Subject: Locking power cords for our server racks

Hello,

We run data halls with servers of many makes. Cords work loose when technicians reach past them, and a server goes down. We need a short locking mains cord, C13 connector to C14 plug, between the rack's power distribution unit (PDU) and the server. We expect to take 200,000 a year.

The server end must lock on any ordinary C14 inlet; we can't add anything to the servers. Our PDU outlets have the standard C13 boss in a well 27.9 x 19.9 mm and 17 mm deep. The well's earth-side wall has a latch window 11 mm wide, which runs from 11 to 15 mm behind the outlet's face.

What we ask for:

- 10 A at 250 V, with faces, creepage and clearances to IEC 60320. Earth makes first and breaks last at both ends.
- Each locked end holds a 100 N pull on the cord.
- One hand frees either end without tools, with at most 20 N of finger force when nobody is pulling the cord. Once freed, an end draws out with 50 N or less.
- Overall length between 0.65 and 0.85 m, and at most 140 g, as dozens hang in each rack.
- Each end stays within 35 mm wide and 27 mm high, and the cable is free to turn within 70 mm of the equipment's face.
- Dry rooms, IP20, with air up to 45 °C behind the servers. Plastics of flame class V0.

The cords are changed whole and never rewired.

Your maker is a cord-set moulder. No mould may need more than two side cores, and there is to be no soldering or screwing by hand.

Regards,
Data hall operations

**Design reasoning**

**What the cord has to survive**

1. *Load cases.* The 100 N pull runs from the inlet's earth pin to the cable at one end, and from the outlet's window to the cable at the other. Every piece between must carry it. The crimps must not.

2. *Cable.* I take H05VV-F with three cores of 1.5 mm², 8.2 mm thick and cut to 700 mm. At 10 A it loses 0.0178 x 1.4 / 1.5 x 100 = 1.7 W. Cores of 1.0 mm² would lose 2.5 W in air that is already at 45 °C. Cores of 2.5 mm² add 19 g of copper (3 x 1 mm² x 700 mm) to a 120 g cord, which with their thicker insulation breaks the 140 g limit.

**Locking on an inlet that has nothing to lock on**

3. *Grip the earth pin.* Tight contacts alone would hold 100 N only if they also needed 100 N to unplug. A screwed clamp needs turning in a crowded rack. I choose a tilting plate with a hole round the earth pin, which is the one pin where bare metal does no harm.

4. *Plate geometry.* The plate is 1 mm thick, with a hole 4.2 mm high for the 4 mm pin. It rests at 18° and bites at 9°, where 4.2 cos 9° − 1 sin 9° = 4.0. The biting edges then lie 1.6 mm apart along the pin, and the foot is 7.3 mm from the pin's axis. A pull therefore tightens the bite from a friction of 1.6 / (2 x 7.3) = 0.11.

5. *Plate material.* At 100 N each edge presses with 100 x 7.3 / 1.64 = 445 N. Beside the hole 3.3 x 1 mm of section remains, at about 700 MPa (310 N·mm / 0.55 mm³ + 440 N / 3.3 mm²). That calls for hardened 420 stainless.

6. *Release.* A slider of PA6-GF30 holds the plate's top. Two side tabs draw it back 3 mm, in the same direction as unplugging. A 4.0 mm pin is free after 1.7 mm and a 4.1 mm pin after 2.4 mm. Play in the plate's two slots takes 0.2 of the 0.6 mm to spare. That is why the nylon is glass-filled: its cross bar bends by about 0.2 mm under the spring, an unfilled one by about 1 mm.

7. *Return spring.* It has 10 active coils of 0.4 mm stainless wire, 3 mm outside. At 1.3 N/mm it gives 4.5 N at rest (3.5 mm compressed) and 8.3 N drawn back (6.5 mm).

**Live metal beside a moving slider**

8. *Contact carrier.* Frame and cover meet at the plane of the cores, so contacts crimped on the cable can be laid in from above. Both are PBT-GF30, which hardly swells with moisture and so keeps the pole spacing. Two frame ribs, 1 mm thick and 2 mm high, stand across the joint. The path from a live crimp pocket to the earth pocket becomes 1.05 + 2 + 1 + 2 + 1.15 = 7.2 mm.

9. *Socket contacts.* One shape in 0.5 mm spring-hard brass serves all three poles. Two leaves stand 1.45 mm apart and open to the 2 mm pin. The earth contact stands 1.5 mm back to make room for the plate. Its pin is 3 mm longer, so earth still leads by 1.5 mm.

10. *Body.* Soft plastic moulded over everything would flood the slider. Two PC-ABS shells with 1.5 mm walls close round it instead. They are welded, since the cord is never rewired and screws are ruled out.

11. *Load path to the cable.* The plate's foot pushes the frame against the nose's front wall. The nose's flange overlaps the shells' opening by 0.95 mm above and below. At the rear the shells trap the flange of a soft boot, which is fused with 26 mm of jacket: 100 N / (π x 8.2 x 26 mm²) = 0.15 MPa. The boot also grips the three cores. Ahead of it they bow, earth the most, so earth is pulled tight last.

**A latch that is pressed from outside the outlet**

12. *Arm in the skirt.* The window lies inside the well and the finger stays outside. An arm rooted at the recess floor, 17 mm from the mouth, could not be reached. I root it 29.5 mm back, in a tray behind the outlet's face, and put the pad 19 to 23.4 mm from the mouth. A separate metal clip would add a piece and an assembly step.

13. *Arm size.* The arm is 10 mm wide and 1.15 mm thick at its root, in PA6-GF30. Its hook catches 0.6 mm of the window's edge. To clear it takes 6 to 9 N at the pad's middle and up to 14 N at its rear rib (cantilever, E of 6,000 to 9,500 MPa). The outlet's boss stops the hook after 0.9 mm.

14. *Arm strength.* At 100 N the thinnest section, under the ring mark, carries 10 MPa of tension and about 65 MPa of bending, as the load lies 1 mm off its middle. Moist PA6-GF30 breaks at roughly 100 MPa.

15. *Plug body.* Two shots of soft PVC close the rear. The first holds cores and crimps in place, so that the second, which forms the grip, can't push them about. The second locks round a flange on the skirt and fuses with the jacket.

**Making 200,000 a year**

- Nose, frame, cover, slider and shells: injection moulded in straight pulls, without undercuts.
- Skirt: moulded round the three pins. One side core forms the recess and the room under the arm, the other the hollow behind. That is the full allowance of two.
- Boot, inner mould and plug body: overmoulded. The tools shut on straight lengths of cable; a ring core forms the plug's bell mouth.
- Contacts: progressive die and tin plating. They leave the die as an open U for crimping.
- Lock plate: pierced, shaved so that the hole's edges are square, blanked and hardened.
- Pins: cold formed brass, nickel plated, with a shallow barrel.
- Spring: coiled with closed ends.
- Bought: the cable, and a 48 x 30 mm label that wraps the jacket.

**Order of assembly**

1. Cut and strip the cable, and mould the boot on it.
2. Mould the skirt round the pins. Crimp the pins on one end and the contacts on the other.
3. Mould the inner shot, then the plug body.
4. Lay the contacts in the frame and press the cover on.
5. Lay in the slider with its spring, and drop the lock plate through it.
6. Push the nose over the carrier.
7. Lay all of it in the lower shell and weld the upper one on.
8. Test both locks and the circuit, and wrap the label on.

**Check against the request**

- Length: met, about 0.74 m (700 mm of cable plus 18 and 21.5 mm ahead of the conductors).
- Mass: met, about 120 g.
- Size of the ends: met. The connector is 31.3 mm over the tabs and 21 mm high; the plug is 27.6 x 23.8 mm with hook and finger rest.
- Cable free to turn: met, about 61 mm from the server and 42 mm from the PDU.
- Faces: not shown. Draft leaves the nose 22.7 x 15.5 mm at its front, 0.3 mm under nominal, which is still to be compared with the limits in IEC 60320.
- Fit in the outlet: met at nominal size. The skirt has 0.2 mm all round, but the hook passes the window's edge by only 0.2 mm, so the buyer must be asked for the outlet's tolerances.
- Earth first: met, by 1.5 mm at the server; the plug's earth pin is 3 mm longer.
- 10 A at 45 °C, creepage and clearances: to be tested. The path from a live contact to the lock plate is shorter than the 7.2 mm above and has to be worked out.
- 100 N at the server: the plate's strength is there (700 of some 1,300 MPa), grip to be tested. Below a friction of 0.11 (0.13 on a 3.9 mm pin), as on an oiled pin, the plate can slip. A longer lever would cure that, but the nose has no room for it. This stays open: a plate 0.8 mm thick would only bring the 0.11 down to 0.10, so a closer hole, which still frees a 4.1 mm pin, must be calculated with it.
- 100 N at the PDU: strength not shown. The arm's 75 MPa becomes about 95 MPa if the window bears on the hook's tip, and heat lowers the 100 MPa it can take; the hook's hold on a smooth window edge is to be tested. By the same sum a 200 N jerk gives about 150 MPa, more than the arm bears. It needs a longer, thicker arm before release.
- Release force: met by calculation at the connector, 8.3 N plus friction. At the plug it is at most 14 N when centred, but up to 19 N when the plug sits 0.2 mm toward the latch and is pressed at the rear rib; that margin is thin and is to be tested, and the longer arm must widen it.
- Drawing out under 50 N: to be tested. Six leaves at an estimated 4.5 N and a friction of 0.3 give 8 N at the connector.
- IP20 and V0: V0 grades are specified for the moulded pieces and the jacket; the label's film and finger access are to be tested. The PVC needs a plasticiser that doesn't migrate into the PC-ABS.
- Tooling and labour: met, with at most two side cores and no solder or screws.

design.py (build123d, millimetres) builds the pieces and their assembly, and ends with product, the parts list, where each made piece names the folder of its shop programs. Its other words: bodies: what moves as one, the first standing still; joins: how the copies of a body hold; joints: a tree, each at 0 in the pose drawn; flexible: thin and springy; stops: copies that meet at the end of a range; followers: pushed along until they touch; springs: their two ends; cables: drawn only; order: each copy with the way it comes from, and how far; show: about six seconds of the product at work; set: formed after fitting; pushed: stays until it is moved on; in_place: wound, tied or threaded where it sits; limbs: a latch, tab or flap that bends as part of its piece; yearly: how many are made in a year; spec: the ratings, loads, sizes and flows of such a product; tools: tool points with their payload.

FILE: design.py
"""Locking jumper cord, IEC 60320 C13 to C14, 10 A 250 V."""
import math
from functools import cache

from build123d import *


# Each end has its own axes: x runs from the mating face toward the cable, z toward the earth side.
CONNECTOR = Pos(-109, -87, 11.4) * Rot(0, 0, 31) * Rot(6, 0, 0)
PLUG = Pos(72.5, -109.5, 14.1) * Rot(0, 0, 52.5) * Rot(-100, 0, 0)
DRAFT, LEAN, PLAY = 0.5, 1, 0.1

# IEC 60320 C13 and C14 faces
POLE_Y, POLE_Z = 7, 2  # line and neutral 14 apart, earth 4 off
POLES = {"line": (-POLE_Y, -POLE_Z), "neutral": (POLE_Y, -POLE_Z), "earth": (0, POLE_Z)}
PIN_T, PIN_W, PIN_L, EARTH_PIN_L = 2, 4, 12, 15
NOSE_W, NOSE_H, NOSE_BEVEL, NOSE_R = 23, 15.8, 5, 2
SLOT_W, SLOT_H, SLOT_LEAD = 2.5, 4.6, 0.4
RECESS_W, RECESS_H, RECESS_L, RECESS_BEVEL, RECESS_R = 24.25, 16.3, 17, 4.7, 1.5

# Cable, 3 x 1.5 mm2, and the way it lies
CABLE_D, LABEL_FROM, LABEL_L, LABEL_T = 8.2, 26, 48, 0.15
JACKET_BORE, CORE_D, WIRE_D, LAY_R, STRIP_L, CORE_PITCH = 6.5, 2.8, 1.6, 1.8, 4, 4
BOW_X, BOWS = 35, {"line": (-5, -3.2), "neutral": (5, -3.2), "earth": (0, -5.5)}
ROUTE = [(-24, -29, 15), (-9, -10, 19), (6, 8.5, 23), (30, 33.5, 29), (56, 55.5, 33), (65.5, 64.5, 29.5), (70.5, 72.5, 19.5), (67, 77, 9.5),
         (55, 78, 4.7), (39, 78.5, 4.3), (4, 84, 4.3), (-13, 85, 4.3), (-48, 82.5, 4.3), (-72, 78, 4.3), (-84, 65, 4.3), (-82, 51, 4.3),
         (-65, 37, 4.3), (-30, 28, 4.3), (11, 27, 4.3), (45, 26, 4.3), (63, 18, 5), (90, -10, 9), (106.5, -37, 13.5), (108.5, -55, 14)]

# Nose
NOSE_EDGE = 0.5
NOSE_L, NOSE_WALL, NOSE_LEAD, FLANGE_X, FLANGE_W, FLANGE_H = 25.6, 1.2, 0.3, 20, 16, 17.9

# Socket contact, about the axis of its pin; the earth contact stands back, behind the lock plate, and its longer pin still makes first
STRIP_T, BEND_R, BOX_GAP, BOX_X, BOX_END, BOX_FLOOR, EARTH_BACK = 0.5, 0.8, 2.6, 14, 16.8, -3.3, 1.5
WALL_Y, FLOOR_Y = (BOX_GAP + STRIP_T) / 2, BOX_GAP / 2 - BEND_R
LEAF = [(BOX_END, WALL_Y), (13, WALL_Y), (7, 0.95), (5.8, 1.5)]  # middle line through box, root, throat and tip
BARREL_X, BARREL_END, CLAW_X, CONTACT_END, BARREL_WING, CLAW_WING = 17.8, 20.6, 21.4, 22.8, 2.95, 5
OPEN, HALF_SHUT, SHUT = (BEND_R, 90), (0.6, 140), (0.4, 200)  # inner radius and wrap of a crimp's wing

# Frame and cover, which meet at z = 0
FRAME_X, FRAME_END, FRAME_W, FRAME_H, FRAME_R, FRAME_WALL = NOSE_WALL + PLAY, NOSE_L, 20, 6.4, 0.8, 1.2
GROOVE_W, GROOVE_H, RELIEF_H, POCKET_W, POCKET_H = 4.3, 4.3, 0.3, 3.8, 1.9
FUNNEL_MOUTH, FUNNEL_W, FUNNEL_X, GROOVE_X = 3.2, 2.4, 3, 5.5
BARRIER_Y, BARRIER_T, BARRIER_H, BARRIER_GRIP = 3.55, 1, 2, 0.06
DECK_T, COVER_T, COVER_BEVEL, RIDGE_W, RIDGE_X, RIDGE_H, HEEL_H = 3, 2.9, 0.7, 6.2, 7.9, 5.1, 0.2
WELL_END, WELL_FLOOR, SHELF_W, TROUGH_WALL, TROUGH_H = 7.25, -4.7, 16.4, 1, 6.2

# Lock plate, about its foot. The hole's edges bite a pin of 4 +-0.1 at 5 to 12 degrees, 1.4 to 1.9 apart
# and 7.3 from the foot, so that the plate locks itself from a friction of 0.09 to 0.13
PIVOT_X, PIVOT_Z, SEAT_L = 6.4, -5.3, 1.2
PLATE_T, PLATE_W, PLATE_L, FOOT_W, FOOT_L = 1, 5.6, 11.6, 4, 1
BITE_W, BITE_H, BITE_R, BITE_Z = 2.3, 4.2, 0.2, 7.4

# Slider and spring
STROKE, TAB_X, TAB_END, TAB_LOW, TAB_HIGH, TAB_H, TAB_CREST, TEETH = 3, 21.5, 29.8, 13.4, 15.6, 6, 1.8, 7
TONGUE_W, TONGUE_Z, HEAD_Z, HEAD_END, FORK_X, FORK_Z = 8, RIDGE_H + PLAY, 4.4, 4.7, 3.1, 4.8
BAR_X, BAR_END, BAR_Z, ARM_Y, ARM_T, TAB_Y, PIP_L, PIP_W = 27.5, TAB_END - PLAY, COVER_T + PLAY, 10.25, 1.1, 11.75, 3, 1.4
SPRING_Z, SPRING_D, SPRING_WIRE, SPRING_COILS, SPRING_L, SPRING_FREE = 4.5, 3, 0.4, 10, 10, 13.5
TILT = math.degrees(math.atan((PIVOT_X - FORK_X) / (FORK_Z - PIVOT_Z)))

# Shells; rows of x, half width, half height and shoulder radius
GRIP_ROWS = [(18.4, 13.3, 10.5, 4.5), (24, 13.5, 10.5, 4.5), (29.5, 13.5, 10.5, 4.5), (35, 12.7, 10.3, 4.5), (39.5, 11, 9.6, 4.2), (44, 9, 8.5, 3.5)]
COLLAR_ROWS = [GRIP_ROWS[-1], (47.5, 10.7, 10, 2.5), (53, 10.7, 10, 2.5)]
SHELL_X, SHELL_END, SHELL_H, SHELL_EDGE = GRIP_ROWS[0][0], COLLAR_ROWS[-1][0], GRIP_ROWS[0][2], 0.7
GRIP_X, GRIP_PITCH, GRIP_COUNT, GRIP_WIDE, GRIP_NARROW, MARK_DEPTH = 25, 1.1, 12, 12.4, 8.6, 0.3
PANEL_X, PANEL_L, PANEL_W, PANEL_R = 22, 4.4, 13, 0.6
EXIT_W, EXIT_H, EXIT_R = 14.6, 14.2, 3
SHELL_WALL, RIB_T, STOP_X, STOP_T, STOP_Z, POST_Y, POST_W = 1.5, 1.1, NOSE_L + PLAY / 2, 1.3, 3.3, 9.6, 2
PEG_D, PEG_H, BOSS_D, PEG_X, PEG_Y = 1.6, 2.5, 3.6, 39, 8.3
DIRECTOR_W, DIRECTOR_H, BEAD_W, BEAD_H = 0.6, 0.5, 0.8, 0.2  # the weld's energy director, and the groove that its melt fills

# Boot
BOOT_ROOT, BOOT_END, BOOT_D, BOOT_TIP_D = SHELL_END - SHELL_WALL - 2 * PLAY, 78, 14, 10.6
FLEX_X, FLEX_PITCH, FLEX_COUNT, FLEX_W, FLEX_PAST, FLEX_D, FLEX_TIP_D = 57.3, 4.2, 5, 2.2, 0.6, 11.4, 9.9
BOOT_X, ANCHOR_W, ANCHOR_H, ANCHOR_R, CONNECTOR_JACKET_X = 48, 17.6, 16.4, 1.5, 52
NECK_X, NECK_W, NECK_H, ROW_END = 43, 13.2, 7, 46

# Skirt and its latch arm
PLUG_W, PLUG_H, PLUG_BEVEL, PLUG_R, SKIRT_L, SKIRT_EDGE = 27.5, 19.5, 5.7, 3, 18.5, 0.4
LATCH_X, LATCH_W, SLIT, WINDOW_END, WINDOW_W, MARK_X, MARK_D, MARK_W, MARK_H = 2.2, 10, 1, 9.5, 13.2, 14.3, 5.6, 1, 0.1
HOOK_CREST, HOOK_END, HOOK_H, PANEL_END = 5, 5.8, 0.6, 31.3
LATCH_ROOT, LATCH_T, LATCH_RISE, TIP_T, TRAY_Z, TRAY_FLOOR = 29.5, 1.15, 0.2, 0.8, 5, 6.8
PAD_RIBS, PAD_RIB_R = (19.6, 21.2, 22.8), 0.6
PAD_STOP_W, PAD_STOP_H = 1.2, 1.3
LATCH_PIVOT, LATCH_SWING = 26, 3.5
FLOOR_END, SPIGOT_END, SPIGOT_W, SPIGOT_H, SPIGOT_BEVEL, SPIGOT_R, SPIGOT_WALL, KEY_L = 20, 22, 19.6, 10.4, 2.5, 1.5, 1.2, 1.5

# Pins
TIP_D, TIP_L, COLLAR_X, COLLAR_D, COLLAR_L = 1.2, 1.8, 18, 4.8, 1
CRIMP_D, CRIMP_END, CRIMP_BORE, CRIMP_LEAD, SQUEEZE_X, SQUEEZE_END, SQUEEZE_BORE = 3.2, 25.5, 1.9, 0.25, 22.6, 24.6, 1.25

# Inner mould and plug body; rows of x, width, height, bevel and corner radius
INNER_END, INNER_TIP, PLUG_JACKET_X = 39, 11.5, 35
STUB_X, STUB_L, STUB_H = 31.5, 3, 2  # the inner mould's gate
DENT_X, DENT_END, DENT_W, DENT_Y, DENT_FLOOR = 23.5, 29.5, 2.9, 8.5, 1.2
DOME_ROWS = [(34, PLUG_W, PLUG_H, PLUG_BEVEL, PLUG_R), (36.5, 26.4, 19.4, 5.7, 3.6), (39, 22.8, 18.7, 5.4, 5), (41.5, 16.6, 16.4, 4.6, 7)]
DOME_X, DOME_END = DOME_ROWS[0][0], DOME_ROWS[-1][0]
SLEEVE_D, SLEEVE_END, BELL_X, BELL_D, BELL_MOUTH = 15.8, 59, 48, 9.8, 12.2
VENT_X, VENT_PITCH, VENT_ROWS, VENT_L, VENT_FLOOR_D, SPINE_W = 45, 4.2, 3, 2.1, 13.4, 2
THUMB_RIBS, THUMB_L, THUMB_W, THUMB_H = (32.5, 35, 37.5), 1.2, 10, 0.4
SEAM_D, SEAM_H = 0.2, 0.03
LUG_L, LUG_W, LUG_H, LUG_CREST = 11, 10, 3.5, 2


def spot(end, x, y=0, z=0):
    return (end * Pos(x, y, z)).position


def way(end, x, y=0, z=0):
    return spot(end, x, y, z) - end.position


def across(x):
    return Plane.YZ.offset(x)


def mirrored(half):
    return [*half, *[(-y, z) for y, z in reversed(half)]]


def keyed(x, w, h, bevel, r, lean=0):
    """The IEC outline across the axis, bevelled on the earth side; its sides may lean in from z = 0."""
    slope = math.tan(math.radians(lean))
    half = [(w / 2 - slope * h / 2, -h / 2), (w / 2, 0), (w / 2 - slope * (h / 2 - bevel), h / 2 - bevel), (w / 2 - bevel, h / 2)]
    with BuildSketch(across(x)) as outline:
        Polygon(*mirrored(half), align=None)
        fillet([v for v in outline.vertices() if abs(v.Y) > PLAY], r)
    return outline.sketch.face()


def block(x0, x1, w, z0, z1, y=0, draft=DRAFT):
    """A block that has its sizes at z0 and narrows toward z1."""
    with BuildPart() as part:
        with BuildSketch(Plane.XY.offset(z0)):
            with Locations(((x0 + x1) / 2, y)):
                Rectangle(x1 - x0, w)
        extrude(amount=z1 - z0, taper=draft)
    return part.part


def rounded_block(x0, x1, w, h, r):
    """A block about the axis that narrows up and down from z = 0."""
    with BuildPart() as part:
        add(block(x0, x1, w, 0, h / 2))
        fillet(part.faces().sort_by(Axis.Z)[-1].edges().filter_by(Axis.X), r)
        mirror(about=Plane.XY)
    return part.part


def rod(x0, x1, d, y=0, z=0, end_d=None):
    base = Plane((x0, y, z), x_dir=(0, 1, 0), z_dir=(1, 0, 0))
    return Solid.make_cone(d / 2, end_d / 2, x1 - x0, base) if end_d else Solid.make_cylinder(d / 2, x1 - x0, base)


# Cable

def stations(edges, step=4, up=Vector(0, 0, 1)):
    """Planes square to a path, which carry the direction up along it without twisting."""
    planes = []
    for edge in edges:
        count = max(round(edge.length / step), 2)
        for k in range(bool(planes), count + 1):
            ahead = edge % (k / count)
            up = (up - ahead * up.dot(ahead)).normalized()
            planes.append(Plane(edge @ (k / count), x_dir=up, z_dir=ahead))
    return planes


def tube(edges, d, bore):
    planes = stations(edges)
    walls = [Solid.make_loft([Wire.make_circle(size / 2, at) for at in planes]).faces().sort_by(SortBy.AREA)[-1] for size in (d, bore)]
    ends = [Face(Wire.make_circle(d / 2, at), [Wire.make_circle(bore / 2, at)]) for at in (planes[0], planes[-1])]
    return Solid(Shell(walls + ends))


@cache
def free_run():
    return Edge.make_spline([spot(CONNECTOR, BOOT_END), *ROUTE, spot(PLUG, BELL_X)], [way(CONNECTOR, 1), way(PLUG, -1)], scale=False)


def make_cable():
    """The jacket; the three cores in it are listed under the product's cables."""
    first, last = spot(CONNECTOR, CONNECTOR_JACKET_X), spot(PLUG, PLUG_JACKET_X)
    return tube([Edge.make_line(first, free_run() @ 0), free_run(), Edge.make_line(free_run() @ 1, last)], CABLE_D, JACKET_BORE)


def make_label():
    bore = CABLE_D + PLAY / 2
    return tube([free_run().trim_to_length(LABEL_FROM / free_run().length, LABEL_L)], bore + 2 * LABEL_T, bore)


def seat(pole):
    """Where a core lies in the jacket, in the connector's axes."""
    angle = math.radians({"earth": 90, "line": 210, "neutral": 330}[pole])
    return LAY_R * math.cos(angle), LAY_R * math.sin(angle)


def setback(pole):
    return EARTH_BACK if pole == "earth" else 0


def contact_place(pole):
    """Line and neutral lie upside down, so that all three cores leave at z = 0."""
    return Pos(setback(pole), *POLES[pole]) * Rot(0 if pole == "earth" else 180, 0, 0)


def fan_out(x0, start, x1, end):
    """A core's S-bend from one place across the axis at x0 to another at x1."""
    middle = (x0 + x1) / 2
    return Edge.make_bezier((x0, *start), (middle, *start), (middle, *end), (x1, *end))


def connector_fan_out(pole):
    """Each core has a bow of slack, the earth core the most, so that it is the last to be pulled tight. In the boot they close up from a row."""
    y = POLES[pole][0]
    row = [(x, (y * CORE_PITCH / POLE_Y, 0)) for x in (NECK_X, ROW_END)]
    via = [(CLAW_X + setback(pole), (y, 0)), (STOP_X + STOP_T, (y, 0)), (BOW_X, BOWS[pole]), *row, (CONNECTOR_JACKET_X + 1, seat(pole))]
    return [fan_out(*start, *end) for start, end in zip(via, via[1:])]


def plug_fan_out(pole):
    (y, z), (u, v) = POLES[pole], seat(pole)
    return fan_out(CRIMP_END, (-y, z), PLUG_JACKET_X + 1, (-u, v))


@cache
def core_path(pole):
    """Points and directions along a core's insulation, from the socket contact to the pin."""
    u, v = seat(pole)
    first = stations([CONNECTOR * edge for edge in connector_fan_out(pole)])
    run = stations([free_run()], 8, way(CONNECTOR, 0, u, v))
    last = stations([PLUG * plug_fan_out(pole)])
    twist = run[-1].x_dir.get_signed_angle(way(PLUG, 0, -u, v), run[-1].z_dir) / (len(run) - 1)
    return [*[(at.origin, at.z_dir) for at in first],
            *[(at.from_local_coords(Vector(LAY_R, 0).rotate(Axis.Z, k * twist)), at.z_dir) for k, at in enumerate(run)],
            *[(at.origin, -at.z_dir) for at in reversed(last)]]


def conductor_path(pole):
    """The copper runs on past the insulation into both crimp barrels."""
    (_, out), *_, (end, on) = core_path(pole)
    barrel = [(spot(CONNECTOR * contact_place(pole), x, 0, BOX_FLOOR + SHUT[0]), out) for x in (BARREL_X, BARREL_END)]
    return [*barrel, *core_path(pole), (end + on * STRIP_L, on)]


# Connector

def nose_form(wall=0):
    """The boss, at size where it leaves the shells, or what lies a wall's thickness inside it."""
    inset = wall - (NOSE_L - SHELL_X) * math.tan(math.radians(DRAFT))
    mouth = keyed(NOSE_L, NOSE_W - 2 * inset, NOSE_H - 2 * inset, NOSE_BEVEL - inset * (2 - math.sqrt(2)), NOSE_R - inset)
    return extrude(mouth, NOSE_L - wall, dir=(-1, 0, 0), taper=DRAFT, mode=Mode.PRIVATE)


def make_nose():
    """IEC 60320 C13 boss."""
    with BuildPart() as nose:
        add(nose_form())
        fillet(nose.faces().sort_by(Axis.X)[0].edges(), NOSE_EDGE)
        with BuildSketch(across(NOSE_L)):
            Rectangle(FLANGE_W, FLANGE_H)
        extrude(amount=FLANGE_X - NOSE_L, taper=DRAFT)
        add(nose_form(NOSE_WALL), mode=Mode.SUBTRACT)
        chamfer(nose.faces().sort_by(Axis.X)[-1].inner_wires()[0].edges(), NOSE_LEAD)
        with BuildSketch(across(0)):
            with Locations(*POLES.values()):
                Rectangle(SLOT_W, SLOT_H)
        extrude(amount=NOSE_WALL, mode=Mode.SUBTRACT)
        chamfer([edge for hole in nose.faces().sort_by(Axis.X)[0].inner_wires() for edge in hole.edges()], SLOT_LEAD)
    return nose.part


def wing(x, length, r, wrap):
    """Half of the contact's section, so long round its middle line: floor, an arc of inner radius r, and a straight end."""
    with BuildSketch(across(x)) as section:
        with BuildLine():
            arc = CenterArc((FLOOR_Y, BOX_FLOOR + r), r + STRIP_T / 2, -90, wrap)
            Line((0, BOX_FLOOR - STRIP_T / 2), arc @ 0)
            Line(arc @ 1, arc @ 1 + (arc % 1) * (length - FLOOR_Y - arc.length))
        trace(line_width=STRIP_T)
    return section.sketch.face()


CORNER = FLOOR_Y + (BEND_R + STRIP_T / 2) * math.pi / 2  # from the middle of the floor round to the foot of a wall
BOX_WING = CORNER + PIN_W / 2 - BOX_FLOOR - BEND_R


def make_contact(crimped=True):
    """It leaves the die as an open U. The crimp closes the barrel to 1.25 mm2 on the 1.5 of copper, and the claws on the insulation."""
    with BuildPart() as contact:
        with BuildSketch(Plane.XY.offset(-PIN_W / 2)):  # leaf, which the pin spreads by 0.28, at about 4.5 N
            with BuildLine():
                FilletPolyline(*LEAF, radius=BEND_R + STRIP_T / 2)
            trace(line_width=STRIP_T)
        extrude(amount=PIN_W, dir=(0, 0, 1))
        extrude(wing(BOX_X, BOX_WING, *OPEN), BOX_END - BOX_X, dir=(1, 0, 0))
        if crimped:
            for x0, x1 in ((BOX_END, BARREL_X), (CLAW_X, BARREL_END)):
                loft([wing(x, BARREL_WING, *form) for x, form in ((x0, OPEN), ((x0 + x1) / 2, HALF_SHUT), (x1, SHUT))], ruled=True)
            extrude(wing(BARREL_X, BARREL_WING, *SHUT), BARREL_END - BARREL_X, dir=(1, 0, 0))
            wall = -POLE_Z - BOX_FLOOR - BEND_R
            extrude(wing(CLAW_X, CORNER + wall, *OPEN), CONTACT_END - CLAW_X, dir=(1, 0, 0))
            with BuildSketch(across(CLAW_X)):  # the claw closes over the core
                with BuildLine():
                    CenterArc((0, -POLE_Z), WALL_Y, 0, math.degrees((CLAW_WING - CORNER - wall) / WALL_Y))
                trace(line_width=STRIP_T)
            extrude(amount=CONTACT_END - CLAW_X, dir=(1, 0, 0))
        else:
            extrude(wing(BOX_END, BARREL_WING, *OPEN), CLAW_X - BOX_END, dir=(1, 0, 0))
            extrude(wing(CLAW_X, CLAW_WING, *OPEN), CONTACT_END - CLAW_X, dir=(1, 0, 0))
        mirror(about=Plane.XZ)
    return contact.part


def contact_rooms(side):
    """Funnels, grooves, pockets and core notches in the cover (side 1) or the frame (side -1)."""
    with BuildPart() as rooms:
        for pole, (y, z) in POLES.items():
            x, depth = setback(pole), side * (GROOVE_H if z * side > 0 else RELIEF_H)
            add(block(x + GROOVE_X, x + BOX_X - 1, GROOVE_W, 0, depth, y))
            add(block(x + GROOVE_X, x + BOX_END + PLAY, POCKET_W, 0, depth, y))
            add(block(x + BOX_X - PLAY, x + CONTACT_END + PLAY, POCKET_W, 0, side * POCKET_H, y, draft=0))
            add(rod(x + CONTACT_END, FRAME_END + 1, CORE_D + PLAY, y))
            if pole != "earth":  # the funnel hides the leaves' tips; the lock plate does so for the earth contact
                with BuildSketch():
                    half = [(FUNNEL_MOUTH / 2, FRAME_X - PLAY), (FUNNEL_W / 2, FUNNEL_X), (FUNNEL_W / 2, GROOVE_X + 1)]
                    Polygon(*[(along, y - aside) for aside, along in mirrored(half)], align=None)
                extrude(amount=abs(depth), dir=(0, 0, side), taper=DRAFT)
    return rooms.solids()


def barriers(grip=0, play=0):
    """The frame's ribs stand across the seam, between earth and the live poles, and are a press fit in the cover."""
    return [block(FRAME_X, FRAME_END, BARRIER_T - grip, 0, BARRIER_H + play, y, draft=0) for y in (BARRIER_Y, -BARRIER_Y)]


def rocker_slot(x, z, w, to):
    """Half of a slot that flares from its waist, so that the lock plate rocks in it."""
    mouth = SEAT_L / 2 + abs(to - z) * math.tan(math.radians(TILT + 2))
    with BuildPart() as slot:
        with BuildSketch(Plane.XZ):
            Polygon(*[(x + along, high) for along, high in mirrored([(SEAT_L / 2, z), (mouth, to)])], align=None)
        extrude(amount=(w + 3 * PLAY) / 2, both=True)
    return slot.part


def well():
    return [block(0, WELL_END, PLATE_W + 3 * PLAY, WELL_FLOOR, 0, draft=-DRAFT), rocker_slot(PIVOT_X, PIVOT_Z, FOOT_W, WELL_FLOOR)]

def make_frame():
    rear = FRAME_END - FRAME_WALL
    with BuildPart() as frame:
        add(block(FRAME_X, FRAME_END, FRAME_W, 0, -FRAME_H))
        fillet(frame.faces().sort_by(Axis.Z)[0].edges().filter_by(Axis.X), FRAME_R)
        add(block(rear + PLAY, FRAME_END - PLAY, FRAME_W / 2, -FRAME_H, -FRAME_H - HEEL_H))  # a heel takes up the nose's draft
        add(block(WELL_END + FRAME_WALL, rear, 2 * BARRIER_Y, -FRAME_H, -DECK_T), mode=Mode.SUBTRACT)  # cored out from below
        add(block(BOX_END + FRAME_WALL, rear, FRAME_W - 2 * FRAME_WALL, -FRAME_H, -DECK_T), mode=Mode.SUBTRACT)
        add([*contact_rooms(-1), *well(), rocker_slot(PIVOT_X, PIVOT_Z, FOOT_W, -FRAME_H)], mode=Mode.SUBTRACT)
        add(barriers())
    return frame.part


def make_cover():
    rail, shelf_end, seat_x, trough_w = TONGUE_W / 2 + PLAY + FRAME_WALL / 2, BAR_END + STROKE + 3 * PLAY, BAR_END + SPRING_L, SPRING_D + 3 * PLAY
    with BuildPart() as cover:
        add(block(FRAME_X, FRAME_END, FRAME_W, 0, COVER_T))
        chamfer(cover.faces().sort_by(Axis.Z)[-1].edges().filter_by(Axis.X), COVER_BEVEL)
        add(block(RIDGE_X, EARTH_BACK + BOX_END + FRAME_WALL, RIDGE_W, 0, RIDGE_H))
        for y in (rail, -rail):  # rails guide the slider, and their heels take up the nose's draft
            add(block(FRAME_X + PLAY, FRAME_END - PLAY / 2, FRAME_WALL, COVER_T, FRAME_H, y))
            add(block(FRAME_END - DECK_T, FRAME_END - PLAY, FRAME_WALL - PLAY, FRAME_H, FRAME_H + HEEL_H, y))
        add(block(FRAME_END - 1, shelf_end + PLAY, SHELF_W, POCKET_H, COVER_T, draft=0))  # a shelf keeps the cores from the slider
        add(block(shelf_end, seat_x + FRAME_WALL, trough_w + 2 * TROUGH_WALL, POCKET_H, TROUGH_H))  # the spring's trough
        add(block(shelf_end - 1, seat_x, trough_w, COVER_T, TROUGH_H, draft=-DRAFT), mode=Mode.SUBTRACT)
        add(block(0, WELL_END, 2 * BARRIER_Y, 0, COVER_T, draft=0), mode=Mode.SUBTRACT)  # the lock plate swings here
        add([*contact_rooms(1), *barriers(BARRIER_GRIP, PLAY)], mode=Mode.SUBTRACT)
    return cover.part


PLATE_OUTLINE = mirrored([(FOOT_W / 2, -FOOT_L), (FOOT_W / 2, FOOT_L), (PLATE_W / 2, FOOT_L + 0.8), (PLATE_W / 2, PLATE_L)])


def make_lock_plate():
    with BuildPart() as plate:
        with BuildSketch(Plane.YZ) as blank:
            Polygon(*PLATE_OUTLINE, align=None)
            fillet(blank.vertices(), PLATE_T / 2)
            with Locations((0, BITE_Z)):
                RectangleRounded(BITE_W, BITE_H, BITE_R, mode=Mode.SUBTRACT)
        extrude(amount=PLATE_T / 2, both=True)
    return plate.part


def make_slider():
    arm, run, rise = ARM_Y + ARM_T, (TAB_END - TAB_CREST - TAB_X) / TEETH, (TAB_HIGH - TAB_LOW) / TEETH
    teeth = [(TAB_X + (k + along) * run, TAB_LOW + (k + lift) * rise) for k in range(TEETH) for along, lift in ((0, 0), (0.4, 1.1))]
    with BuildPart() as slider:
        with BuildSketch(Plane.XY.offset(TAB_H / 2)):  # serrated tab, with a shutter behind it
            Polygon((TAB_X, TAB_Y), (BAR_X - 1, TAB_Y), (BAR_X, ARM_Y), (TAB_END + STROKE, ARM_Y - 1), (TAB_END + STROKE, arm - 1),
                    (TAB_END, arm), (TAB_END, TAB_HIGH - rise), (TAB_END - TAB_CREST, TAB_HIGH), *reversed(teeth), align=None)
        extrude(amount=-TAB_H, taper=DRAFT)
        add(block(BAR_X, TAB_END - 1, 1.3, BAR_Z - 2, -TAB_H / 2, arm + 1, -DRAFT), mode=Mode.SUBTRACT)  # cored out
        with BuildSketch(across(BAR_X)):  # cross bar with a gusset
            Polygon((0, BAR_Z), (SHELF_W / 2 + 2 * PLAY, BAR_Z), (ARM_Y + PLAY, BAR_Z - 2), (ARM_Y + PLAY, TAB_H / 2), (arm, TAB_H / 2),
                    (arm, TAB_H / 2 + 3 * PLAY), (ARM_Y - 1.5, FRAME_H), (0, FRAME_H), align=None)
        extrude(amount=BAR_END - BAR_X)
        mirror(about=Plane.XZ)
        add(block(HEAD_END, BAR_X, TONGUE_W, TONGUE_Z, FRAME_H, draft=0))  # tongue, and its head with the lock plate's slot
        add(block(NOSE_WALL, HEAD_END, TONGUE_W, HEAD_Z, FRAME_H, draft=0))
        add([rocker_slot(FORK_X, FORK_Z, PLATE_W, z) for z in (HEAD_Z, FRAME_H)], mode=Mode.SUBTRACT)
        add(block(BAR_END, BAR_END + PIP_L, PIP_W, SPRING_Z - PIP_W / 2, SPRING_Z + PIP_W / 2, draft=0))  # the spring's pip
    return slider.part


def make_spring():
    with BuildPart() as spring:
        with BuildSketch():
            Circle(SPRING_D / 2)
            Circle(SPRING_D / 2 - SPRING_WIRE, mode=Mode.SUBTRACT)
        extrude(amount=SPRING_L)
    return spring.part


def shell_section(x, w, h, r, wall):
    w, h = w - wall, h - wall
    with BuildSketch(across(x)) as outline:
        Polygon(*mirrored([(w, 0), (w - h * math.tan(math.radians(LEAN)), h)]), align=None)
        fillet(outline.vertices().group_by(Axis.Y)[-1], r - wall)
    return outline.sketch.face()


@cache
def shell_form(wall=0):
    """Half of the connector's body, or what lies a wall's thickness inside it."""
    with BuildPart() as form:
        loft([shell_section(*row, wall) for row in GRIP_ROWS])
        loft([shell_section(*row, wall) for row in COLLAR_ROWS], ruled=True)
        add(block(SHELL_X + wall + PLAY / 5, SHELL_END - wall - PLAY / 5, 2 * NOSE_W, 0, NOSE_H), mode=Mode.INTERSECT)
        if not wall:
            ends = form.faces().sort_by(Axis.X)
            fillet([edge for face in (ends[0], ends[-1]) for edge in face.edges() if edge.center().Z > PLAY], SHELL_EDGE)
    return form.part


def shell_openings(side):
    """Openings for nose, tabs and boot. Both shells are built seam down."""
    with BuildPart() as openings:
        extrude(keyed(SHELL_X - 1, NOSE_W + 2 * PLAY, NOSE_H + PLAY, NOSE_BEVEL, NOSE_R, DRAFT), 1 + SHELL_WALL + 2 * PLAY, dir=(1, 0, 0))
        if side < 0:
            mirror(about=Plane.XY, mode=Mode.REPLACE)
        for y in (TAB_LOW, -TAB_LOW):
            add(block(TAB_X - 3 * PLAY, TAB_END + STROKE, 2 * (TAB_LOW - POST_Y) - POST_W, 0, TAB_H / 2 + 2 * PLAY, y))
        add(rounded_block(BOOT_ROOT, SHELL_END + 1, EXIT_W, EXIT_H, EXIT_R))
    return openings.solids()


def weld_line(root, tip, height):
    """A ridge or groove, so wide at its root and its tip, along the seam and across both posts; it stops short of the ends and the tabs."""
    section, short = mirrored([(root / 2, 0), (tip / 2, height)]), 3 * PLAY
    with BuildPart() as line:
        for x, w, *_ in GRIP_ROWS + COLLAR_ROWS[1:]:
            with BuildSketch(across(x)):
                Polygon(*[(w - SHELL_WALL / 2 + y, z) for y, z in section], align=None)
        loft(ruled=True)
        runs = ((SHELL_X + short, TAB_X - 2 * short), (TAB_END + STROKE + short, SHELL_END - SHELL_EDGE))
        add(Compound([block(x0, x1, 2 * NOSE_W, -1, 1, draft=0) for x0, x1 in runs]), mode=Mode.INTERSECT)
        with BuildSketch(Plane.XZ.offset(-POST_Y)):
            Polygon(*[(STOP_X + STOP_T / 2 + x, z) for x, z in section], align=None)
        extrude(amount=POST_W / 2, both=True)
        mirror(about=Plane.XZ)
    return line.solids()


def make_shell(side, welded=True):
    """The upper shell (side 1), whose energy director melts in the ultrasonic weld, or the lower (side -1)."""
    pegs = [(PEG_X, PEG_Y), (PEG_X, -PEG_Y)]
    with BuildPart() as room:
        add(shell_form(SHELL_WALL))
        stop = block(STOP_X, STOP_X + STOP_T, 2 * NOSE_W, 0, SHELL_H, draft=-DRAFT)  # holds the nose's flange to the front wall, without play
        add(stop - block(FRAME_END - 1, BAR_X, 2 * POST_Y - POST_W, 0, STOP_Z), mode=Mode.SUBTRACT)  # a post at each end reaches the seam
        if side > 0:  # the slider runs through it
            add(block(FRAME_END - 1, BAR_X, TONGUE_W + 4 * PLAY, 0, FRAME_H + 2 * PLAY))
        bulkhead = block(BOOT_X - PLAY - RIB_T, BOOT_X - PLAY, NOSE_W, 0, SHELL_H, draft=-DRAFT)
        add(bulkhead - rounded_block(NECK_X, BOOT_ROOT, NECK_W + PLAY, NECK_H + PLAY, ANCHOR_R), mode=Mode.SUBTRACT)
        with BuildSketch():  # bosses, run into the wall
            with Locations(*[(x, y + math.copysign(BOSS_D / 2, y)) for x, y in pegs]):
                SlotCenterToCenter(BOSS_D, BOSS_D, rotation=90)
        extrude(amount=SHELL_H, taper=-DRAFT, mode=Mode.SUBTRACT)
    with BuildPart() as marks:  # grip grooves and rating panel
        with BuildSketch(Plane.XY.offset(SHELL_H - 1)):
            for k in range(GRIP_COUNT):
                with Locations((GRIP_X + k * GRIP_PITCH, 0)):
                    Rectangle(GRIP_PITCH / 2, GRIP_WIDE + (GRIP_NARROW - GRIP_WIDE) * k / (GRIP_COUNT - 1))
            with Locations((PANEL_X, 0)):
                RectangleRounded(PANEL_L, PANEL_W, PANEL_R)
        extrude(amount=2)
        add(Pos(0, 0, -MARK_DEPTH) * shell_form(), mode=Mode.SUBTRACT)
    with BuildPart() as shell:
        add(shell_form())
        add([room.part, marks.part, *shell_openings(side)], mode=Mode.SUBTRACT)
        with BuildSketch():  # pegs on the upper shell find holes in the lower
            with Locations(*pegs):
                Circle(PEG_D / 2 if side > 0 else PEG_D / 2 + PLAY)
        if side > 0:
            extrude(amount=-PEG_H)
            add(weld_line(BEAD_W, BEAD_W, -BEAD_H) if welded else weld_line(DIRECTOR_W, PLAY / 2, -DIRECTOR_H))
        else:
            extrude(amount=2 * PEG_H, mode=Mode.SUBTRACT)
            add(weld_line(BEAD_W, BEAD_W, BEAD_H), mode=Mode.SUBTRACT)
    return shell.part


def boot_wiring():
    """Jacket and cores, as they lie in the boot's mould."""
    with BuildPart() as wiring:
        add(rod(CONNECTOR_JACKET_X, BOOT_END, CABLE_D))
        for path in (connector_fan_out(pole)[-1] for pole in POLES):
            add(rod(NECK_X, ROW_END, CORE_D, (path @ 0).Y))
            with BuildSketch(Plane(path @ 0, z_dir=path % 0)):
                Circle(CORE_D / 2)
            sweep(path=path)
    return wiring.part


def make_boot():
    """It is the cord's anchor: its neck and flange fuse with the three cores, its tail with the jacket."""
    with BuildPart() as grooves:  # from the left and the right in turn
        with BuildSketch():
            with Locations(*[(FLEX_X + k * FLEX_PITCH, (FLEX_PAST - BOOT_D / 2) * (-1) ** k) for k in range(FLEX_COUNT)]):
                SlotOverall(BOOT_D, FLEX_W, rotation=90)
        extrude(amount=BOOT_D / 2, both=True, taper=-LEAN)
        add(rod(BOOT_ROOT, BOOT_END, FLEX_D, end_d=FLEX_TIP_D), mode=Mode.SUBTRACT)
    with BuildPart() as boot:
        add(rounded_block(BOOT_X, BOOT_ROOT, ANCHOR_W, ANCHOR_H, ANCHOR_R))
        add(rounded_block(NECK_X, BOOT_X + 1, NECK_W, NECK_H, ANCHOR_R))
        add(rod(BOOT_ROOT - 1, BOOT_END, BOOT_D, end_d=BOOT_TIP_D))
        add([grooves.part, boot_wiring()], mode=Mode.SUBTRACT)
    return boot.part


# Plug

def pin_profile(reach, crimped):
    """Radius and x round a pin, from its tip to the bottom of its barrel, which the crimp closes to 1.25 mm2."""
    tip, blade, collar = RECESS_L - reach, (math.hypot(PIN_T, PIN_W) + PLAY) / 2, COLLAR_X + COLLAR_L

    def waist(d, shut):
        return [(d / 2, SQUEEZE_X - CRIMP_LEAD), (shut / 2, SQUEEZE_X), (shut / 2, SQUEEZE_END), (d / 2, SQUEEZE_END + CRIMP_LEAD)] if crimped else []

    return [(0, tip), (TIP_D / 2, tip), (blade, tip + TIP_L), (blade, COLLAR_X), (COLLAR_D / 2, COLLAR_X), (COLLAR_D / 2, collar), (CRIMP_D / 2, collar),
            *waist(CRIMP_D, math.sqrt(CRIMP_D ** 2 - CRIMP_BORE ** 2 + SQUEEZE_BORE ** 2)), (CRIMP_D / 2, CRIMP_END),
            (CRIMP_BORE / 2 + CRIMP_LEAD, CRIMP_END), (CRIMP_BORE / 2, CRIMP_END - 2 * CRIMP_LEAD), *reversed(waist(CRIMP_BORE, SQUEEZE_BORE)),
            (CRIMP_BORE / 2, CRIMP_END - STRIP_L), (0, CRIMP_END - STRIP_L)]


@cache
def make_pin(reach, crimped=True):
    """IEC 60320 C14 pin, 2 x 4."""
    with BuildPart() as pin:
        with BuildSketch():
            Polygon(*[(x, r) for r, x in pin_profile(reach, crimped)], align=None)
        revolve(axis=Axis.X)
        with BuildSketch(across(0)):
            Circle(COLLAR_D)
            Rectangle(PIN_T, PIN_W, mode=Mode.SUBTRACT)
        extrude(amount=COLLAR_X, mode=Mode.SUBTRACT)
    return pin.part


def pins(crimped=True):
    return [Pos(0, y, z) * make_pin(EARTH_PIN_L if pole == "earth" else PIN_L, crimped) for pole, (y, z) in POLES.items()]


def recess():
    """IEC 60320 C14 recess, at size half way down."""
    grow = RECESS_L * math.tan(math.radians(DRAFT))
    return extrude(keyed(0, RECESS_W + grow, RECESS_H + grow, RECESS_BEVEL, RECESS_R), RECESS_L, dir=(1, 0, 0), taper=DRAFT, mode=Mode.PRIVATE)


def spigot_section(x, grow=0):
    return keyed(x, SPIGOT_W + 2 * grow, SPIGOT_H + 2 * grow, SPIGOT_BEVEL + grow, SPIGOT_R + grow / 2, LEAN)


def spigot():
    """The skirt's neck and flange, on which the plug body is keyed."""
    with BuildPart() as part:
        extrude(spigot_section(SKIRT_L, SPIGOT_WALL), SPIGOT_END - SKIRT_L, dir=(1, 0, 0))
        extrude(spigot_section(SPIGOT_END, 2 * SPIGOT_WALL), KEY_L, dir=(-1, 0, 0))
    return part.part


def tray():
    """It carries the latch arm's root behind the outlet's face, and keeps the plug body's melt from the arm."""
    return block(SKIRT_L - PLAY, PANEL_END, LATCH_W + 4 * SLIT, TRAY_Z, PLUG_H / 2)


def latch_room():
    """The room under the arm, open to the skirt's mouth."""
    top = PLUG_H / 2
    with BuildPart() as room:
        with BuildSketch(Plane.XZ) as side:
            Polygon((0, TRAY_FLOOR), (LATCH_ROOT, TRAY_FLOOR + LATCH_RISE), (LATCH_ROOT, top - LATCH_T), (HOOK_END, top + LATCH_RISE - LATCH_T),
                    (LATCH_X, top - TIP_T), (0, top - TIP_T), align=None)
            fillet(side.vertices().group_by(Axis.X)[-1], SLIT / 2)
        extrude(amount=LATCH_W / 2, both=True)
        with BuildSketch(across(PAD_RIBS[0])):  # a rib on the tray's floor stops the pad before the arm takes a set
            with Locations((0, TRAY_FLOOR)):
                Rectangle(PAD_STOP_W, PAD_STOP_H, align=(Align.CENTER, Align.MIN))
        extrude(amount=LATCH_ROOT - PAD_RIBS[0], taper=-DRAFT, mode=Mode.SUBTRACT)
    return room.part


def make_skirt():
    top, crest = PLUG_H / 2, PLUG_H / 2 + LATCH_RISE + HOOK_H
    with BuildPart() as slits:
        with BuildSketch(Plane.XY.offset(TRAY_FLOOR)):
            with Locations(((LATCH_X - SLIT + WINDOW_END) / 2, 0)):
                RectangleRounded(WINDOW_END - LATCH_X + SLIT, WINDOW_W, PANEL_R)
            with Locations(*[((LATCH_X + LATCH_ROOT) / 2, side * (LATCH_W + SLIT) / 2) for side in (1, -1)]):
                SlotOverall(LATCH_ROOT - LATCH_X, SLIT)
            with Locations((LATCH_X, 0)):
                Rectangle(LATCH_ROOT, LATCH_W, align=(Align.MIN, Align.CENTER), mode=Mode.SUBTRACT)
        extrude(amount=top - TRAY_FLOOR)
    with BuildPart() as skirt:
        extrude(keyed(0, PLUG_W, PLUG_H, PLUG_BEVEL, PLUG_R, LEAN), SKIRT_L, dir=(1, 0, 0))
        fillet(skirt.faces().sort_by(Axis.X)[0].edges(), SKIRT_EDGE)
        add(spigot())
        extrude(spigot_section(FLOOR_END), SPIGOT_END - FLOOR_END, dir=(1, 0, 0), mode=Mode.SUBTRACT)
        add(tray())
        add([recess(), latch_room(), slits.part, *pins()], mode=Mode.SUBTRACT)  # the pins' collars are buried in the floor
        with BuildSketch(Plane.XZ):  # the hook catches in a window of the outlet's wall, which lies 0.2 above the skirt and reaches to its floor
            Polygon((LATCH_X, top), (RECESS_L, top), (HOOK_END, top + LATCH_RISE), (HOOK_END, crest), (HOOK_CREST, crest), align=None)
        extrude(amount=LATCH_W / 2, both=True)
        with BuildSketch(Plane.XZ):  # the pad stays outside the outlet
            with Locations(*[(x, top) for x in PAD_RIBS]):
                Circle(PAD_RIB_R)
        extrude(amount=LATCH_W / 2, both=True)
        with BuildSketch(Plane.XY.offset(top - MARK_H)):  # ring on the arm
            with Locations((MARK_X, 0)):
                Circle(MARK_D / 2)
                Circle(MARK_D / 2 - MARK_W, mode=Mode.SUBTRACT)
        extrude(amount=HOOK_H, mode=Mode.SUBTRACT)
    return skirt.part


def inner_form():
    with BuildPart() as form:
        loft([spigot_section(FLOOR_END), spigot_section(DOME_X), keyed(INNER_END, INNER_TIP, SPIGOT_H, SPIGOT_BEVEL, SPIGOT_R, LEAN)], ruled=True)
        for y, side in ((DENT_Y, 1), (-DENT_Y, 1), (0, -1)):  # dents beside the cores, in which the plug body is keyed
            add(block(DENT_X, DENT_END, DENT_W, side * DENT_FLOOR, side * SPIGOT_H, y, -LEAN), mode=Mode.SUBTRACT)
    return form.part


def plug_wiring():
    """Pins, conductors, cores and jacket, as they lie in the plug's moulds."""
    with BuildPart() as wiring:
        add([rod(PLUG_JACKET_X, SLEEVE_END, CABLE_D), *pins()])
        for pole, (y, z) in POLES.items():
            add(rod(CRIMP_END - STRIP_L, CRIMP_END, CORE_D - 2 * PLAY, -y, z))  # the conductor fills the barrel
            with BuildSketch(across(CRIMP_END)):
                with Locations((-y, z)):
                    Circle(CORE_D / 2)
            sweep(path=plug_fan_out(pole))
    return wiring.part


def make_inner_mould():
    with BuildPart() as inner:
        add(inner_form())
        add([plug_wiring(), tray()], mode=Mode.SUBTRACT)
    return inner.part


def gate_stub():
    """What stays of the inner mould's gate; the plug body closes over it."""
    return block(STUB_X - STUB_L / 2 - PLAY, STUB_X + STUB_L / 2 + PLAY, 4 * PLAY, -PLAY, STUB_H + PLAY, SPIGOT_W / 2, draft=0)


def bell_mouth():
    return rod(BELL_X, SLEEVE_END, BELL_D, end_d=BELL_MOUTH)

def make_plug_body():
    top = PLUG_H / 2
    with BuildPart() as vents:  # four to a row between the spines; the first row is blind
        for x in (VENT_X + k * VENT_PITCH for k in range(VENT_ROWS)):
            for side in (1, -1):
                add(block(x, x + VENT_L, SLEEVE_D / 2, SPINE_W / 2, top, side * (SPINE_W / 2 + SLEEVE_D / 4), -DRAFT))
        mirror(about=Plane.XY)
        add(rod(DOME_END, BELL_X, VENT_FLOOR_D), mode=Mode.SUBTRACT)
    with BuildPart() as body:
        extrude(keyed(SKIRT_L, PLUG_W, PLUG_H, PLUG_BEVEL, PLUG_R, LEAN), DOME_X - SKIRT_L, dir=(1, 0, 0))
        loft([keyed(*row, LEAN) for row in DOME_ROWS])
        add(rod(DOME_END, SLEEVE_END, SLEEVE_D))
        for x0, x1, w in ((SKIRT_L, DOME_X - PLAY, PLUG_W), (DOME_END, SLEEVE_END, SLEEVE_D)):  # seam along the mould's parting
            add([rod(x0, x1, SEAM_D, side * ((w - SEAM_D) / 2 + SEAM_H)) for side in (1, -1)])
        for x in THUMB_RIBS:
            add(block(x - THUMB_L / 2, x + THUMB_L / 2, THUMB_W, top - 2, top + THUMB_H))
        with BuildSketch(Plane.XZ) as lug:  # a rest for the finger, opposite the latch
            Polygon((SKIRT_L + 3 * PLAY, -top), (SKIRT_L + 5 * PLAY, -top - LUG_H), (SKIRT_L + LUG_CREST, -top - LUG_H), (SKIRT_L + LUG_L, -top), align=None)
            fillet(lug.vertices().group_by(Axis.Y)[0], PANEL_R)
        extrude(amount=LUG_W / 2, both=True)
        for room in (vents.part, bell_mouth(), spigot(), tray(), inner_form(), gate_stub(), rod(PLUG_JACKET_X, SLEEVE_END, CABLE_D)):
            add(room, mode=Mode.SUBTRACT)
    return body.part


if __name__ == "__main__":
    contact = make_contact()
    assembly = Compound(children=[
        Location() * make_cable(),  # Cable-1
        Location() * make_label(),  # Label-1
        CONNECTOR * make_nose(),  # Nose-1
        CONNECTOR * make_frame(),  # Frame-1
        CONNECTOR * make_cover(),  # Frame cover-1
        *[CONNECTOR * contact_place(pole) * contact for pole in POLES],  # Socket contact
        CONNECTOR * Pos(PIVOT_X, 0, PIVOT_Z) * Rot(0, -TILT, 0) * make_lock_plate(),  # Lock plate-1
        CONNECTOR * make_slider(),  # Release slider-1
        CONNECTOR * Pos(BAR_END, 0, SPRING_Z) * Rot(0, 90, 0) * make_spring(),  # Return spring-1
        CONNECTOR * make_shell(1),  # Upper shell-1
        CONNECTOR * Rot(180, 0, 0) * make_shell(-1),  # Lower shell-1
        CONNECTOR * make_boot(),  # Boot-1
        PLUG * make_skirt(),  # Skirt-1
        *[PLUG * Pos(0, y, -POLE_Z) * make_pin(PIN_L) for y in (POLE_Y, -POLE_Y)],  # Pin
        PLUG * Pos(0, 0, POLE_Z) * make_pin(EARTH_PIN_L),  # Earth pin-1
        PLUG * make_inner_mould(),  # Inner mould-1
        PLUG * make_plug_body(),  # Plug body-1
    ])

CONTACTS, PINS = [f"Socket contact-{k}" for k in (1, 2, 3)], ["Pin-1", "Pin-2", "Earth pin-1"]
BACK, SIDE, UP, PLUG_BACK = way(CONNECTOR, 1), way(CONNECTOR, 0, 1), way(CONNECTOR, 0, 0, 1), way(PLUG, 1)
GREY, BLACK = "#b4aca8 plastic", "black plastic"
CORE_COLOURS = {"line": "brown plastic", "neutral": "blue plastic", "earth": "green plastic"}

product = {
    "name": "Locking jumper cord, C13 to C14",
    "yearly": 200000,
    "pieces": {
        "Cable": {"bought": "cable H05VV-F 3G1.5, 8.2 x 700", "material": "PVC", "finish": GREY, "grams": 72},
        "Label": {"bought": "self-adhesive label 48 x 30", "material": "PET", "finish": "white plastic", "flexible": True},
        "Nose": {"folder": "nose", "material": "PBT-GF30 V0", "finish": BLACK},
        "Frame": {"folder": "frame", "material": "PBT-GF30 V0", "finish": BLACK},
        "Frame cover": {"folder": "frame_cover", "material": "PBT-GF30 V0", "finish": BLACK},
        "Socket contact": {"folder": "socket_contact", "material": "brass C260", "finish": "tin", "set": True},  # spring-hard strip
        "Lock plate": {"folder": "lock_plate", "material": "stainless steel 420", "finish": "stainless steel"},
        "Release slider": {"folder": "release_slider", "material": "PA6-GF30 V0", "finish": "#8c1c2c plastic"},
        "Return spring": {"folder": "return_spring", "material": "stainless steel 304", "finish": "stainless steel"},
        "Upper shell": {"folder": "upper_shell", "material": "PC-ABS V0", "finish": BLACK, "set": True},  # its energy director melts
        "Lower shell": {"folder": "lower_shell", "material": "PC-ABS V0", "finish": BLACK},
        # Jacket, boot and the plug's two shots are soft PVC of flame class V0, with a plasticiser that doesn't migrate into the shells
        "Boot": {"folder": "boot", "material": "PVC", "finish": BLACK},
        "Skirt": {"folder": "skirt", "material": "PA6-GF30 V0", "finish": GREY},
        "Pin": {"folder": "pin", "material": "brass C260", "finish": "nickel", "set": True},
        "Earth pin": {"folder": "earth_pin", "material": "brass C260", "finish": "nickel", "set": True},
        "Inner mould": {"folder": "inner_mould", "material": "PVC", "finish": GREY},
        "Plug body": {"folder": "plug_body", "material": "PVC", "finish": GREY},
    },
    "bodies": {"cord": ["Cable-1"], "slider": ["Release slider-1"], "plate": ["Lock plate-1"]},
    "joins": [  # six crimps also join the conductors, which stand under cables, to the contacts and pins
        ["Upper shell-1", "Lower shell-1", "weld"],
        ["Frame cover-1", "Frame-1", "press"],
        ["Boot-1", "Cable-1", "overmould"],
        ["Label-1", "Cable-1", "glue"],
        *[["Skirt-1", pin, "overmould"] for pin in PINS],
        *[["Inner mould-1", insert, "overmould"] for insert in ("Cable-1", "Skirt-1", *PINS)],
        *[["Plug body-1", insert, "overmould"] for insert in ("Cable-1", "Skirt-1", "Inner mould-1")],
    ],
    "joints": [
        {"name": "release", "type": "slide", "on": "cord", "moves": "slider", "at": spot(CONNECTOR, TAB_X, 0, SPRING_Z), "axis": BACK, "range": [0, STROKE]},
        # The plate's foot rocks in a slot with 0.1 of play each way, and the slider brings it within 2 degrees of upright
        {"name": "tilt", "type": "hinge", "on": "cord", "moves": "plate", "at": spot(CONNECTOR, PIVOT_X, 0, PIVOT_Z), "axis": SIDE, "range": [0, TILT]},
    ],
    "followers": [{"joint": "tilt", "between": ["Lock plate-1", "Release slider-1"], "pushed": True}],
    "stops": [{"joint": "release", "at": 0, "between": ["Release slider-1", "Nose-1"]},
              {"joint": "release", "at": STROKE, "between": ["Release slider-1", "Lower shell-1"]}],
    "springs": [{"copy": "Return spring-1", "from": ["slider", spot(CONNECTOR, BAR_END, 0, SPRING_Z)], "to": ["cord", spot(CONNECTOR, BAR_END + SPRING_L, 0, SPRING_Z)]}],
    "limbs": [{"name": "latch", "of": "Skirt-1", "box": [[LATCH_X - SLIT / 2, -(LATCH_W + SLIT) / 2, RECESS_H / 2 + PLAY], [LATCH_PIVOT, (LATCH_W + SLIT) / 2, PLUG_H]],
               "at": spot(PLUG, LATCH_PIVOT, 0, (PLUG_H - LATCH_T) / 2), "axis": way(PLUG, 0, -1), "range": [0, LATCH_SWING]}],
    "cables": [{"d": d, "finish": finish, "through": [["cord", at, ahead] for at, ahead in path]} for pole, colour in CORE_COLOURS.items()
               for d, finish, path in ((CORE_D, colour, core_path(pole)), (WIRE_D, "copper", conductor_path(pole)))],
    "order": [
        {"put": ["Cable-1"]},
        {"put": ["Boot-1"], "from": -BACK, "travel": 40},
        {"group": "plug insert", "steps": [{"put": PINS}, {"put": ["Skirt-1"], "from": -PLUG_BACK, "travel": 25}]},
        {"put": ["@plug insert"], "from": -PLUG_BACK, "travel": 10},
        {"put": CONTACTS, "from": -BACK, "travel": 10},
        {"put": ["Inner mould-1"], "from": PLUG_BACK, "travel": 25},
        {"put": ["Plug body-1"], "from": PLUG_BACK, "travel": 45},
        {"put": ["Frame-1"], "from": -UP, "travel": 15},
        {"put": ["Frame cover-1"], "from": UP, "travel": 15},
        {"group": "slider", "steps": [{"put": ["Release slider-1"]}, {"put": ["Return spring-1"], "from": BACK, "travel": 5}]},
        {"put": ["@slider"], "from": UP, "travel": 15},
        {"put": ["Lock plate-1"], "from": way(CONNECTOR * Rot(0, -TILT, 0), 0, 0, 1), "travel": 20},
        {"put": ["Nose-1"], "from": -BACK, "travel": 25},
        {"put": ["Lower shell-1"], "from": -UP, "travel": 15},
        {"put": ["Upper shell-1"], "from": UP, "travel": 15},
        {"put": ["Label-1"], "in_place": "wound"},
    ],
    "show": [
        {"move": {"release": STROKE}, "seconds": 1.2}, {"move": {"release": 0}, "seconds": 0.8},
        {"move": {"latch": LATCH_SWING}, "seconds": 1.2}, {"move": {"latch": 0}, "seconds": 0.8},
        {"move": {"release": STROKE, "latch": LATCH_SWING}, "seconds": 1.2}, {"move": {"release": 0, "latch": 0}, "seconds": 0.8},
    ],
    "spec": {
        "volts": 250, "watts": 2500, "ip": 20, "grams": 120,  # the watts are passed on; the cord itself loses about 2
        "mates": [["Nose-1", "C13"], ["Skirt-1", "C14"]],
        "swap": {"pull": BACK, "grip": "Release slider-1", "release": "release", "tools": False},  # the plug is freed by its latch
        "amps": {copy: 10 for copy in CONTACTS[:2] + PINS[:2]},
        "live": {copy: 250 for copy in CONTACTS[:2]},  # the pins are live too, but only inside the outlet
        "work": [{"drive": "release", "by": "finger", "out": "tilt", "travel": 16}],
        "loads": [{"on": "Lock plate-1", "newtons": 100, "way": -BACK, "at": spot(CONNECTOR, PIVOT_X - 2, 0, POLE_Z)},
                  {"on": "Skirt-1", "newtons": 100, "way": -PLUG_BACK, "at": spot(PLUG, HOOK_END, 0, PLUG_H / 2 + LATCH_RISE + HOOK_H / 2)}],
    },
}
